Press shops move hot, long, narrow sheet-metal pressings from station to station with robots that carry vacuum grippers. The pressings are oily, often slightly crowned, and are painted later, so nothing that touches them may leave a residue that spoils paint. Gripper builders and press shops need an oval high-temperature vacuum suction cup that they can order singly from a catalogue and change at the line with a 17 mm spanner.

The cup screws onto a holder that can be turned and locked at any angle. Other port threads will follow, and should share as much as possible with this one.

The maker is a small shop for moulded rubber and machined metal parts. It stocks round bar but no hexagon bar, and tooling for this product must pay for itself within a year.

| Need | Target or limit |
|---|---|
| Payload at rest, level dry sheet, safety factor 2 | 7 kg |
| Pull at -0.6 bar | 140 N |
| Sideways load at -0.6 bar, dry sheet | 108 N |
| Working temperature | -10 to 200 °C; 250 °C briefly at the sheet |
| Room on the pressing, cup under vacuum | 100 x 50 mm |
| Crown across the pressing | convex, radius 60 mm or more |
| Height, port face to free lip | 32 mm at most |
| Mass | 60 g at most |
| Port | G1/4 female, ISO 228-1; holder's spigot 8 mm long, its washer 16 mm outside |
| Vacuum hose | 4 mm bore |
| Volume | 3,000 a year |
| Cost to make | 20 euros, plus at most 9,000 euros of tooling |

# The design

**What the sheet asks of the cup**

Seven kilograms at a safety factor of two is 7 x 9.81 x 2 = 137 N, so the 140 N pull and the payload are one requirement. The sideways 108 N needs a friction of 108 / 140 = 0.77 between cup and sheet. That is high for oily work, so the gripping face must drain oil.

The width limit shows why the cup is oval. A circle filling the whole 50 mm has 1,963 mm², which gives 118 N at 0.6 bar. I choose a sealing line of 80.6 x 38.6 mm, with round ends 42 mm apart between centres. It encloses 2,790 mm², or 167 N in theory. The 140 N then needs 84% of that area to work, which leaves something for the lip's own stiffness. The rim measures 83 x 41 mm, so there is room for the lip to spread.

**One skirt or a bellows**

A crown of 60 mm radius drops 3.2 mm between the centre line and the sealing edge, 19.3 mm out. The lip must reach that far below whatever stops the sheet. I set the stroke at 4 mm.

A bellows would give more travel, but the single-skirt cup is already 28 mm high and the limit is 32 mm. One added fold with two 1.9 mm walls would use 3.8 mm of the remaining 4 mm and have almost no gap to close. It would also put soft folds in the path of the sideways load. A single skirt is enough.

The skirt slopes at 39 degrees and is 1.9 mm thick near its root, where it bends. The chamber roof runs out to 15 mm from the centre line to make it that thin. I estimate that 27 N flattens it at a friction of 0.6, and 64 N at 1.0. Both figures need testing.

**Stopping the sheet and getting rid of oil**

Ribs 1.5 mm high end the stroke and carry the sideways load. There are seven on each side, a fan of four wedges in each end, and two on the long centre line. Most side ribs are 3.4 mm wide at 6 mm pitch, which leaves 2.6 mm between them for air. Chevron grooves, 0.8 mm wide and deep, drain the rib faces so that rubber edges meet the sheet.

A fine groove just inside the lip gives a second sealing edge. The band inside that groove could seal first and cut off part of the suction area. Six half-round channels, 0.7 mm wide, therefore lead from the groove to the gaps between the ribs.

**Rubber for hot, oily sheet that will be painted**

Nitrile does not last at 200 °C. Silicone stands the heat but threatens the paint. I use a fluoroelastomer (FKM) of 65 Shore A.

It is moulded, and the mould takes most of the tooling money. The mould parts at the rim, 1.7 mm above the lip plane, so flash stays off the sealing edge.

**A stiff core inside the mass limit**

The rubber needs a metal plate to spread the load from one central fitting. The plate is 60 x 20 x 4.76 mm, inside a rubber block of 67 x 25 mm. Half the pull, 70 N, acts about 18 mm from the centre. The section through the thread is 10 mm wide, so the stress is 70 x 18.3 / (10 x 4.76² / 6) = 34 MPa.

In steel this plate would weigh 32 g against 11 g in aluminium, and would take the cup to about 73 g. A steel plate thin enough for 60 g would be at most 2.9 mm thick and leave no more than about two full turns of thread. I choose aluminium 5052-H32, which does not over-age at 200 °C.

A stamping die would break the tooling budget, so the plate is laser-cut, then drilled, countersunk and tapped. Two 10 mm windows let the rubber above and below join through it. The gate lies over one of them.

**Joining the port to the core**

The fitting could be moulded in with the plate. Then every port thread would need its own moulded body. I screw it in afterwards on M10 x 1, so body and plate stay common to all ports.

A neck bearing on hot rubber would settle, so the hard seat is a bought steel shim ring, DIN 988 10 x 16 x 1, lying on the plate. The neck could reach down to the plate itself, but the stem's 1.5 mm thread relief would then use up plate thread. With the ring, 1 mm of the relief lies in the ring and 0.5 mm in the countersink, and 3.8 full turns remain.

At a friction of 0.15, 8 N m clamps with 8,000 / 1.95 = 4,100 N. The results are:

- **Ring:** 4,100 / 121 mm² = 34 MPa.
- **Stem relief:** 8.6 mm outside and 6 mm inside, 4,100 / 29.8 mm² = 138 MPa in tension.
- **Tilting:** the seat opens at 4,100 x (16² + 10.1²) / (8 x 16) = 11.5 N m. The sideways load makes 108 N x 10.5 mm = 1.1 N m there.

These figures are for a new, cold joint, and the stem's leaves out the twist of tightening. Its combined stress against the yield of the brass, and the clamp left after long service at 200 °C, must be worked out before release.

A retaining adhesive good for 230 °C fills the thread and wets both ring faces. It locks and seals, and is cured in the oven because nickel is passive.

**The port end**

The fitting is nickel-plated brass C360, which turns quickly and so serves the cost aim. With no hexagon bar in stock, it is turned from round bar and the 17 mm flats are milled.

The port has 8 mm of thread in a core hole 10.5 mm deep. That is too shallow for an ordinary tap's lead, so the thread is cut with a bar. The flat face runs from 13.4 to 16.3 mm in diameter and covers the 16 mm washer. The 6 mm air bore has 28 mm² against the hose's 13 mm², so the hose sets the flow.

**Assembly and service**

1. Cut and tap the plate, and have it blasted and primed outside.
2. Set it in the mould on a central peg and over two pins, and mould the rubber round it.
3. Trim and post-cure the body.
4. Glue in the ring and fitting at 8 N m, cure, and test for leaks.

The cup has no cables, and its only hose belongs to the gripper. A worn cup is replaced whole. The fitter holds the hexagon while tightening the port, so that torque stays out of the stem, and lines up the oval at the holder.

**Check against the brief**

- **Payload 7 kg and pull 140 N:** to be tested. I estimate pull-off at 143 to 145 N, a thin margin. With the same factor of two, the cup takes only 3.5 kg when lifted at 1 g. A 7 kg pressing lifted that hard pulls with 7 x 19.62 = 137 N, which leaves almost nothing against dropping it, so the catalogue rates the cup at 3.5 kg for a 1 g lift, beside the 7 kg at rest.
- **Sideways 108 N:** to be tested, since it rests on a friction of 0.77.
- **Temperature:** to be tested. The materials and adhesive are chosen for 200 °C; seating at -10 °C and brief contact at 250 °C are the doubtful points. The bond is much weaker hot, about 4 N m by estimate against 20 N m cold.
- **Room on the pressing:** to be tested. I estimate 85 x 43 mm under vacuum, inside 100 x 50 mm.
- **Crown of 60 mm radius:** the lip has 0.8 mm in hand, but sealing is to be tested. Rubber shrinking on the plate may leave the lip 0.3 to 0.5 mm out of flat.
- **Height:** met, 28 mm.
- **Mass:** met, 51.5 g, or 53.5 g if the rubber's density is 1.85 g/cm³.
- **Port, washer and spanner:** met, G1/4 with 8 mm of thread, a 16.3 mm face and 17 mm flats.
- **Hose:** met, with a 6 mm bore.
- **Other port threads:** met, since only the fitting changes.
- **Paint:** the rubber is silicone-free; marking is to be tested.
- **Volume, cost and tooling:** not costed. One mould, a laser-cut plate and a turned brass fitting serve these aims. Still needed are a cost per cup to set against 20 euros and a mould price to set against 9,000 euros. To pay back that much tooling within a year, each of the 3,000 cups must earn 9,000 / 3,000 = 3 euros towards it.

design.py (build123d, millimetres) builds the pieces and their assembly, and ends with product, the parts list, where each made piece names the folder of its shop programs. Its other words: bodies: what moves as one, the first standing still; joins: how the copies of a body hold; order: each copy with the way it comes from, and how far; show: about six seconds of the product at work; stands: false if it is held, hung or bolted down; mounted: what a wall, door or bench holds; part_of: the larger machine; limbs: a latch, tab or flap that bends as part of its piece; yearly: how many are made in a year; spec: the ratings, loads, sizes and flows of such a product; tools: tool points with their payload; tolerances: datums, sizes and fits that matter, by piece.

FILE: design.py
"""Flat oval high-temperature vacuum suction cup, 80 x 40, with a G1/4 female port."""

from math import asin, atan2, cos, degrees, hypot, radians, tan

from build123d import *


# Whole cup. The lip lies on z = 0; a radius counts from the long centre line, or from the centre of a round end.
height = 28
straight = 42  # between the centres of the round ends
end_x = straight / 2
stroke = 4  # lip plane to rib faces

# Back block and outside of the skirt
back_z = 14.5
back_r = 12.5
back_fillet = 0.3
root_z = 9.5
root_fillet = 2
skirt_angle = 39
knee_r = 18.3
knee_z = root_z - (knee_r - back_r) * tan(radians(skirt_angle))
knee_fillet = 1.2
step_r = 18.7
step_z = 3.3
step_fillet = 0.5
bead_r = 20.2
bead_z = 2.7
bead_fillet = 0.8
rim_r = 20.5
parting_z = 1.7  # the mould parts at the rim, clear of the sealing edge
heel_radius = 4

# Sealing lip and chamber
seal_r = 19.3
seal_land = 0.3
roof_z = 5.5
roof_r = 15  # leaves the skirt under 2 thick at its root, so that about 30 N flatten it
roof_fillet = 4
lip_slope = roof_z / (seal_r - roof_r)
oil_groove_r = 18.4
oil_groove_w = 0.8
oil_groove_z = 2  # its crown
channel_x = 15
channel_from = 12.8
channel_w = 0.7

# Ribs, which end the stroke and carry the sideways load
rib_count = 7
rib_pitch = 6
rib_w = 3.4
middle_rib_w = 4
rib_from = 3.8
rib_to = 11.5
rib_foot = 12.3
rib_corner = 0.5
rib_root = 0.3
wedge_count = 4
wedge_angle = 27
spine_w = 3
spine_to = 17.2
chevron_pitch = 3
rib_chevron = 6.9  # first point, from the centre line
rib_chevrons = 2
spine_chevron = 10.2  # first point, from the port
spine_chevrons = 3
chevron_angle = 42
chevron_fillet = 1
chevron_arm = 3
chevron_w = 0.8
chevron_depth = 0.8
chevron_draft = 12

# Hollows left by the mould's bosses, pins, gate and vents
recess_d = 14
recess_chamfer = 0.5
ring_pocket_d = 16.3
pocket_d = 6.8
pocket_z = 7.8
pocket_chamfer = 0.3
pocket_fillet = 0.4
pin_d = 3
pin_z = 11.5
pin_lead = 0.7  # the pin's coned tip
gate_x = 14.5
gate_d = 2.5
gate_well_d = 8
gate_well_depth = 0.2
vent_r = 11
vent_d = 1.5
vent_depth = 0.1

# Steel shim ring, DIN 988 10 x 16 x 1: the hard seat between fitting and plate, which keeps the stem's relief out of the thread
ring_bore = 10.1
ring_d = 16
ring_t = 1

# Reinforcing plate
plate_length = 60
plate_width = 20
plate_t = 4.76  # 3/16 inch stock
plate_top = back_z - ring_t
plate_z = plate_top - plate_t
plate_middle = plate_top - plate_t / 2
window_x = 16.5
window_d = 10
pin_play = 0.9  # a side: rubber lines the pin's hole, and the plate lies true within 2.5 degrees
notch_d = pin_d + 2 * pin_play

# Fitting. Its z counts from the end of the stem.
stem_d = 10  # M10 x 1 to ISO 965, 6g as plated
stem_pitch = 1
stem_length = 6
stem_chamfer = 0.6
relief_d = 8.6
relief_w = 1.5
fitting_z = back_z - stem_length
fitting_length = height - fitting_z
collar_d = 16.7
collar_h = 2.2
hex_af = 17  # spanner size to ISO 272
hex_h = 8.8
hex_corner_d = 19.3
hex_chamfer_angle = 30
hex_top = fitting_length - collar_h
hex_bottom = hex_top - hex_h
hex_chamfer = (hex_corner_d - collar_d) / 2 * tan(radians(hex_chamfer_angle))
edge_break = 0.2
bore_d = 6
port_d = 13.157  # G1/4 female to ISO 228-1; the thread is cut, and drawn plain
port_pitch = 1.337
port_depth = 8
port_sink_d = 13.4
port_drill_d = 11.8  # core of the G1/4 thread
port_drill_depth = 10.5
drill_angle = 118

# Flexing of the skirt under vacuum: it turns about its root until the sealing edge is level with the ribs
flex_r = 12.8
flex_z = 6.5
lip_run = seal_r - flex_r
flex_angle = round(degrees(atan2(flex_z, lip_run) - asin((flex_z - stroke) / hypot(flex_z, lip_run))), 1)


def cup_section():
    """Half the section across the cup: back block, skirt, bead and sealing lip, each corner with its blend."""
    outside = {(back_r, back_z): back_fillet, (back_r, root_z): root_fillet, (knee_r, knee_z): knee_fillet,
               (step_r, step_z): step_fillet, (bead_r, bead_z): bead_fillet}
    blends = {**outside, (roof_r, roof_z): roof_fillet}
    heel, rim = (seal_r + seal_land, 0), (rim_r, parting_z)
    with BuildSketch() as section:
        with BuildLine():
            Polyline(heel, (seal_r, 0), (roof_r, roof_z), (0, roof_z), (0, back_z), *outside, rim)
            RadiusArc(rim, heel, heel_radius)
        make_face()
        for corner, radius in blends.items():
            fillet(section.vertices().sort_by_distance(corner)[0], radius)
        # Oil groove, which leaves a second sealing edge
        with Locations((oil_groove_r, 0)):
            SlotOverall(2 * oil_groove_z, oil_groove_w, rotation=90, mode=Mode.SUBTRACT)
    return section.sketch


def cup_shell():
    """The section carried round the oval."""
    section = cup_section()
    with BuildPart() as shell:
        with BuildSketch(Plane.YZ.offset(end_x)):
            add(section)
        revolve(axis=Axis((end_x, 0, 0), (0, 0, -1)), revolution_arc=180)
        with BuildSketch(Plane.YZ):
            add(section)
            mirror(about=Plane.YZ)
        extrude(amount=end_x)
        mirror(about=Plane.YZ)
    return shell.part


def rib_section():
    """A rib along its length: square at the inner end, sloping at the outer."""
    with BuildSketch() as section:
        Polygon((rib_from, stroke), (rib_to, stroke), (rib_foot, roof_z), (rib_from, roof_z), align=None)
    return section.sketch


def chevrons(first, count):
    """A row of oil grooves with slanted walls, their rounded points toward +x."""
    sweep_back = chevron_arm * tan(radians(chevron_angle))
    with BuildSketch() as outline:
        with BuildLine():
            FilletPolyline((-sweep_back, -chevron_arm), (0, 0), (-sweep_back, chevron_arm), radius=chevron_fillet)
            offset(amount=chevron_w / 2)
        make_face()
    with BuildPart() as grooves:
        with BuildSketch(Plane.XY.offset(stroke)):
            with Locations(*[(first + k * chevron_pitch, 0) for k in range(count)]):
                add(outline.sketch)
        extrude(amount=chevron_depth, taper=chevron_draft)
    return grooves.part


def finished_rib(blank, grooves):
    """Rounds a rib's corners, blends it into the roof and cuts its grooves."""
    roof = Plane.XY.offset(roof_z)
    with BuildPart() as rib:
        add(blank)
        fillet(rib.edges().filter_by_position(Axis.Z, stroke + rib_root, roof_z - rib_root), rib_corner)
        with BuildSketch(roof):
            Circle(rim_r)
        extrude(amount=rib_root)
        fillet(rib.faces().filter_by(Plane.XY).sort_by(Axis.Z)[1].inner_wires()[0].edges(), rib_root)
        split(bisect_by=roof, keep=Keep.BOTTOM)
        add(grooves, mode=Mode.SUBTRACT)
    return rib.part


def side_rib(width, grooves):
    section = rib_section()
    with BuildPart() as rib:
        with BuildSketch(Plane.XZ):
            add(section)
        extrude(amount=width / 2, both=True)
    return finished_rib(rib.part, grooves)


def end_rib(grooves):
    section = rib_section()
    with BuildPart() as rib:
        with BuildSketch(Plane.XZ.rotated((0, 0, -wedge_angle / 2))):
            add(section)
        revolve(axis=Axis.Z, revolution_arc=wedge_angle)
    return finished_rib(rib.part, grooves)


def spine_rib(grooves):
    with BuildPart() as rib:
        with BuildSketch(Plane.XY.offset(stroke)):
            with Locations((rib_from, 0)):
                Rectangle(spine_to - rib_from, spine_w, align=(Align.MIN, Align.CENTER))
        extrude(amount=roof_z - stroke)
    return finished_rib(rib.part, grooves)


def lip_channel():
    """A half-round air way down the inside of the skirt, from the roof to the oil groove."""
    with BuildPart() as channel:
        with BuildLine(Plane.XZ):
            FilletPolyline((channel_from, roof_z), (roof_r, roof_z), (oil_groove_r, (seal_r - oil_groove_r) * lip_slope),
                           radius=roof_fillet - channel_w / 2)
        with BuildSketch(Plane.YZ.offset(channel_from)), Locations(Location((0, roof_z), -90)):
            Circle(channel_w / 2)
        sweep()
    return channel.part


def plate_outline():
    """Rubber flows through the two windows and keys the plate; the notch in each goes round a pin of the mould."""
    with BuildSketch() as outline:
        SlotOverall(plate_length, plate_width)
        with GridLocations(2 * window_x, 0, 2, 1):
            Circle(window_d / 2, mode=Mode.SUBTRACT)
        with GridLocations(straight, 0, 2, 1):
            Circle(notch_d / 2, mode=Mode.SUBTRACT)
    return outline.sketch


def cup_rubber():
    """The moulding with its tread and hollows, lying on its lip."""
    shell, plate, channel = cup_shell(), plate_outline(), lip_channel()
    grooves = chevrons(rib_chevron, rib_chevrons)
    side, wedge = side_rib(rib_w, grooves), end_rib(grooves)
    middle = side_rib(middle_rib_w, chevrons(rib_chevron + chevron_pitch, 1))
    spine = spine_rib(chevrons(spine_chevron, spine_chevrons))
    ends = [Location((end_x, 0), 0), Location((-end_x, 0), 180)]
    sides = [Location((0, 0), 90), Location((0, 0), -90)]
    wedge_pitch = 180 / wedge_count
    roof = Plane((0, 0, roof_z), z_dir=(0, 0, -1))
    with BuildPart() as cup:
        add(shell)
        # Ribs: a row on each side with a wider one beside the port, a fan in each end, and two on the centre line
        with Locations(*[(k * rib_pitch, 0) for k in range(-(rib_count // 2), rib_count // 2 + 1) if k]), Locations(*sides):
            add(side)
        with Locations(*sides):
            add(middle)
        with Locations(*ends), PolarLocations(0, wedge_count, wedge_pitch / 2 - 90, 180):
            add(wedge)
        with PolarLocations(0, 2):
            add(spine)
        # Six channels across the lip
        with GridLocations(2 * channel_x, 0, 2, 1), Locations(*sides):
            add(channel, mode=Mode.SUBTRACT)
        with Locations(*ends):
            add(channel, mode=Mode.SUBTRACT)
        # Room of the plate
        with BuildSketch(Plane.XY.offset(plate_z)):
            add(plate)
        extrude(amount=plate_t, mode=Mode.SUBTRACT)
        # Recess round the air bore, through the ribs and up to the plate
        with BuildSketch(roof):
            Circle(recess_d / 2 + recess_chamfer)
        extrude(amount=roof_z - stroke, mode=Mode.SUBTRACT)
        with Locations(roof):
            CounterSinkHole(recess_d / 2, recess_d / 2 + recess_chamfer, plate_z - roof_z, 90)
        # Two blind pin pockets
        with Locations(roof), GridLocations(straight, 0, 2, 1):
            CounterSinkHole(pocket_d / 2, pocket_d / 2 + pocket_chamfer, pocket_z - roof_z, 90)
        fillet(cup.edges().filter_by_position(Axis.Z, pocket_z, pocket_z).filter_by(GeomType.CIRCLE), pocket_fillet)
        with Locations(roof), GridLocations(straight, 0, 2, 1):
            Hole(pin_d / 2, pin_z - roof_z)
        with Locations((0, 0, pin_z + pin_lead / 2)), GridLocations(straight, 0, 2, 1):
            Cone(pin_d / 2, pin_d / 2 - pin_lead, pin_lead, mode=Mode.SUBTRACT)
        # Pocket of the shim ring, and the well round the gate
        with BuildSketch(Plane.XY.offset(back_z)):
            Circle(ring_pocket_d / 2)
        extrude(amount=-ring_t, mode=Mode.SUBTRACT)
        with BuildSketch(Plane.XY.offset(back_z)), Locations((gate_x, 0)):
            Circle(gate_well_d / 2)
            Circle(gate_d / 2, mode=Mode.SUBTRACT)
        extrude(amount=-gate_well_depth, mode=Mode.SUBTRACT)
        # Marks of the four vent pins: one at each end, and two abreast of the gate
        with BuildSketch(Plane.XY.offset(back_z)):
            with Locations((end_x + vent_r, 0), (-end_x - vent_r, 0), (gate_x, vent_r), (gate_x, -vent_r)):
                Circle(vent_d / 2)
        extrude(amount=-vent_depth, mode=Mode.SUBTRACT)
    return cup.part


def make_cup_body():
    """Its origin is the middle of the plate, toward which the rubber shrinks."""
    rubber = cup_rubber()
    with BuildPart() as cup:
        with Locations((0, 0, -plate_middle)):
            add(rubber)
    return cup.part


def make_reinforcing_plate():
    outline = plate_outline()
    with BuildPart() as plate:
        with BuildSketch():
            add(outline)
        extrude(amount=plate_t)
        # Tapped 6H for the stem. Both mouths are countersunk to the major diameter and no more, so it goes in either way up
        Hole(stem_d / 2)
    return plate.part


def make_shim_ring():
    with BuildPart() as ring:
        with BuildSketch():
            Circle(ring_d / 2)
            Circle(ring_bore / 2, mode=Mode.SUBTRACT)
        extrude(amount=ring_t)
    return ring.part


def make_fitting():
    with BuildPart() as fitting:
        # Stem with its thread relief, neck, hexagon blank and collar
        with BuildSketch(Plane.XZ):
            Polygon((0, 0), (stem_d / 2 - stem_chamfer, 0), (stem_d / 2, stem_chamfer),
                    (stem_d / 2, stem_length - relief_w), (relief_d / 2, stem_length - relief_w), (relief_d / 2, stem_length),
                    (collar_d / 2 - edge_break, stem_length), (collar_d / 2, stem_length + edge_break),
                    (collar_d / 2, hex_bottom), (hex_corner_d / 2, hex_bottom + hex_chamfer),
                    (hex_corner_d / 2, hex_top - hex_chamfer), (collar_d / 2, hex_top),
                    (collar_d / 2, fitting_length - edge_break), (collar_d / 2 - edge_break, fitting_length),
                    (0, fitting_length), align=None)
        revolve(axis=Axis.Z)
        # Spanner flats
        with BuildSketch():
            RegularPolygon(hex_af / 2, 6, major_radius=False)
        extrude(amount=fitting_length, mode=Mode.INTERSECT)
        # Port: thread, core hole and the drill's point
        with Locations((0, 0, fitting_length)):
            CounterSinkHole(port_d / 2, port_sink_d / 2, port_depth, 90)
            Hole(port_drill_d / 2, port_drill_depth)
        with Locations((0, 0, fitting_length - port_drill_depth)):
            CounterSinkHole(bore_d / 2, port_drill_d / 2, fitting_length, drill_angle)
        # Air bore, broken at the stem's end
        with Locations(Plane((0, 0, 0), z_dir=(0, 0, -1))):
            CounterSinkHole(bore_d / 2, bore_d / 2 + edge_break, stem_length, 90)
    return fitting.part


def lip_sector(name, way_x, way_y):
    """One stretch of the skirt, hinged at its root; the ways are -1, 0 or 1."""
    outward = Vector(way_x, way_y).normalized()
    root = Vector(way_x * end_x, 0, flex_z) + outward * flex_r
    corner = flex_r * cos(radians(45))
    inner = corner if way_x and way_y else flex_r
    xs, ys = (sorted((way * (centre + inner), way * (centre + rim_r + 1))) if way else (-centre - corner, centre + corner)
              for way, centre in ((way_x, end_x), (way_y, 0)))
    return {"name": name, "of": "Cup body-1", "box": [[xs[0], ys[0], -1 - plate_middle], [xs[1], ys[1], back_z - plate_middle]],
            "at": list(root), "axis": [outward.Y, -outward.X, 0], "range": [0, flex_angle]}


lip = [lip_sector("front lip", 0, -1), lip_sector("front right lip", 1, -1), lip_sector("right lip", 1, 0),
       lip_sector("rear right lip", 1, 1), lip_sector("rear lip", 0, 1), lip_sector("rear left lip", -1, 1),
       lip_sector("left lip", -1, 0), lip_sector("front left lip", -1, -1)]


def lip_at(share, seconds):
    return {"move": {sector["name"]: share * flex_angle for sector in lip}, "seconds": seconds}


if __name__ == "__main__":
    assembly = Compound(children=[
        Location((0, 0, plate_middle)) * make_cup_body(),  # Cup body-1
        Location((0, 0, plate_z)) * make_reinforcing_plate(),  # Reinforcing plate-1
        Location((0, 0, plate_top)) * make_shim_ring(),  # Shim ring-1
        Location((0, 0, fitting_z)) * make_fitting(),  # Fitting-1
    ])

# The cup is passive: it has no drive, cable or board. Ejector, valves and vacuum switch belong to the gripper.
product = {
    "name": "Oval high-temperature vacuum suction cup 80 x 40, G1/4 female",
    "yearly": 3000,
    "part_of": "vacuum gripper of a press-line robot",
    "stands": False,  # in use it hangs from the gripper by its port
    "mounted": ["Fitting-1"],
    "pieces": {
        "Cup body": {"folder": "cup_body", "material": "rubber FKM", "finish": "black rubber"},  # 65 Shore A, silicone-free
        "Reinforcing plate": {
            "folder": "reinforcing_plate", "material": "aluminium 5052-H32", "finish": "aluminium",  # doesn't over-age at 200 C
            "threads": [{"male": False, "d": stem_d, "pitch": stem_pitch, "from": [0, 0, plate_t], "to": [0, 0, 0]}]},
        "Shim ring": {"bought": "shim ring 10 x 16 x 1, steel, DIN 988", "material": "steel strip, cold rolled",
                      "finish": "steel", "grams": 0.96},
        "Fitting": {
            "folder": "fitting", "material": "brass C360", "finish": "nickel",  # metal under the nickel
            "threads": [{"male": True, "d": stem_d, "pitch": stem_pitch, "from": [0, 0, 0], "to": [0, 0, stem_length - relief_w]},
                        {"male": False, "d": port_d, "pitch": port_pitch, "from": [0, 0, fitting_length],
                         "to": [0, 0, fitting_length - port_depth]}]},
    },
    "bodies": {"cup": ["Cup body-1", "Reinforcing plate-1", "Shim ring-1", "Fitting-1"]},
    # The rubber is vulcanised onto the plate, whose blasting and primer are no steps of the shop
    # The stem is screwed home with 8 N m (4 kN, 35 MPa under the ring). A retaining adhesive good for 230 C fills the thread
    # and wets both faces of the ring; it is cured in the oven, as nickel is passive, and both locks and seals.
    # The plate has 3.8 full turns of thread, which bear 10 kN after long service at 200 C.
    # The bond alone holds about 20 N m cold and 4 N m at 200 C; a sheet slips on the ribs at 2 to 3 N m.
    "joins": [["Cup body-1", "Reinforcing plate-1", "overmould"], ["Fitting-1", "Reinforcing plate-1", "glue"],
              ["Shim ring-1", "Reinforcing plate-1", "glue"], ["Fitting-1", "Shim ring-1", "glue"]],
    "limbs": lip,
    "order": [{"put": ["Reinforcing plate-1"]},
              {"put": ["Cup body-1"], "from": [0, 0, 1], "travel": 20},  # not put on, but injected round the plate in the mould
              {"put": ["Shim ring-1"], "from": [0, 0, 1], "travel": 5},
              # Screwed in by its hexagon. The flats serve only the spanner: the port's thread stops at any angle as well,
              # so the oval is lined up at the gripper's holder. They are drawn along the cup
              {"put": ["Fitting-1"], "from": [0, 0, 1], "travel": 10}],
    "show": [lip_at(0.25, 0.8), lip_at(1, 1), lip_at(1, 1.2), lip_at(0, 0.8), lip_at(1, 0.6), lip_at(1, 1), lip_at(0, 0.6)],
    # The payload holds at rest on dry, level sheet: half the suction force of 140 N at -0.6 bar.
    # With the same factor of two, a cup takes 3.5 kg when lifted at 1 g and 2.3 kg at 2 g.
    "tools": [{"on": "Cup body-1", "at": [0, 0, stroke], "payload_kg": 7}],
    # The holder's washer seals on the port face; the seat under the neck bears on the shim ring
    "tolerances": {"Fitting": {"general": "ISO 2768-mK", "datums": [[(ring_bore + ring_d) / 4, 0, stem_length]],
                               "features": [{"at": [(port_sink_d + collar_d) / 4, 0, fitting_length], "place": 0.1, "ra": 1.6}]}},
    "spec": {
        "size": [straight + 2 * rim_r, 2 * rim_r, height],
        "grams": 51.5,
        "mates": [["Fitting-1", "G1/4"]],
        "celsius": [-10, 200],  # the lip bears sheet at 250 briefly
        "loads": [{"on": "Cup body-1", "newtons": 140, "way": [0, 0, -1], "at": [0, 0, stroke]},
                  {"on": "Cup body-1", "newtons": 108, "way": [0, 1, 0], "at": [0, 0, stroke]}],
        "flows": [{"of": "air", "bar": -0.6, "in": [0, 0, roof_z], "out": [0, 0, height - 1], "bore": bore_d}],
    },
}
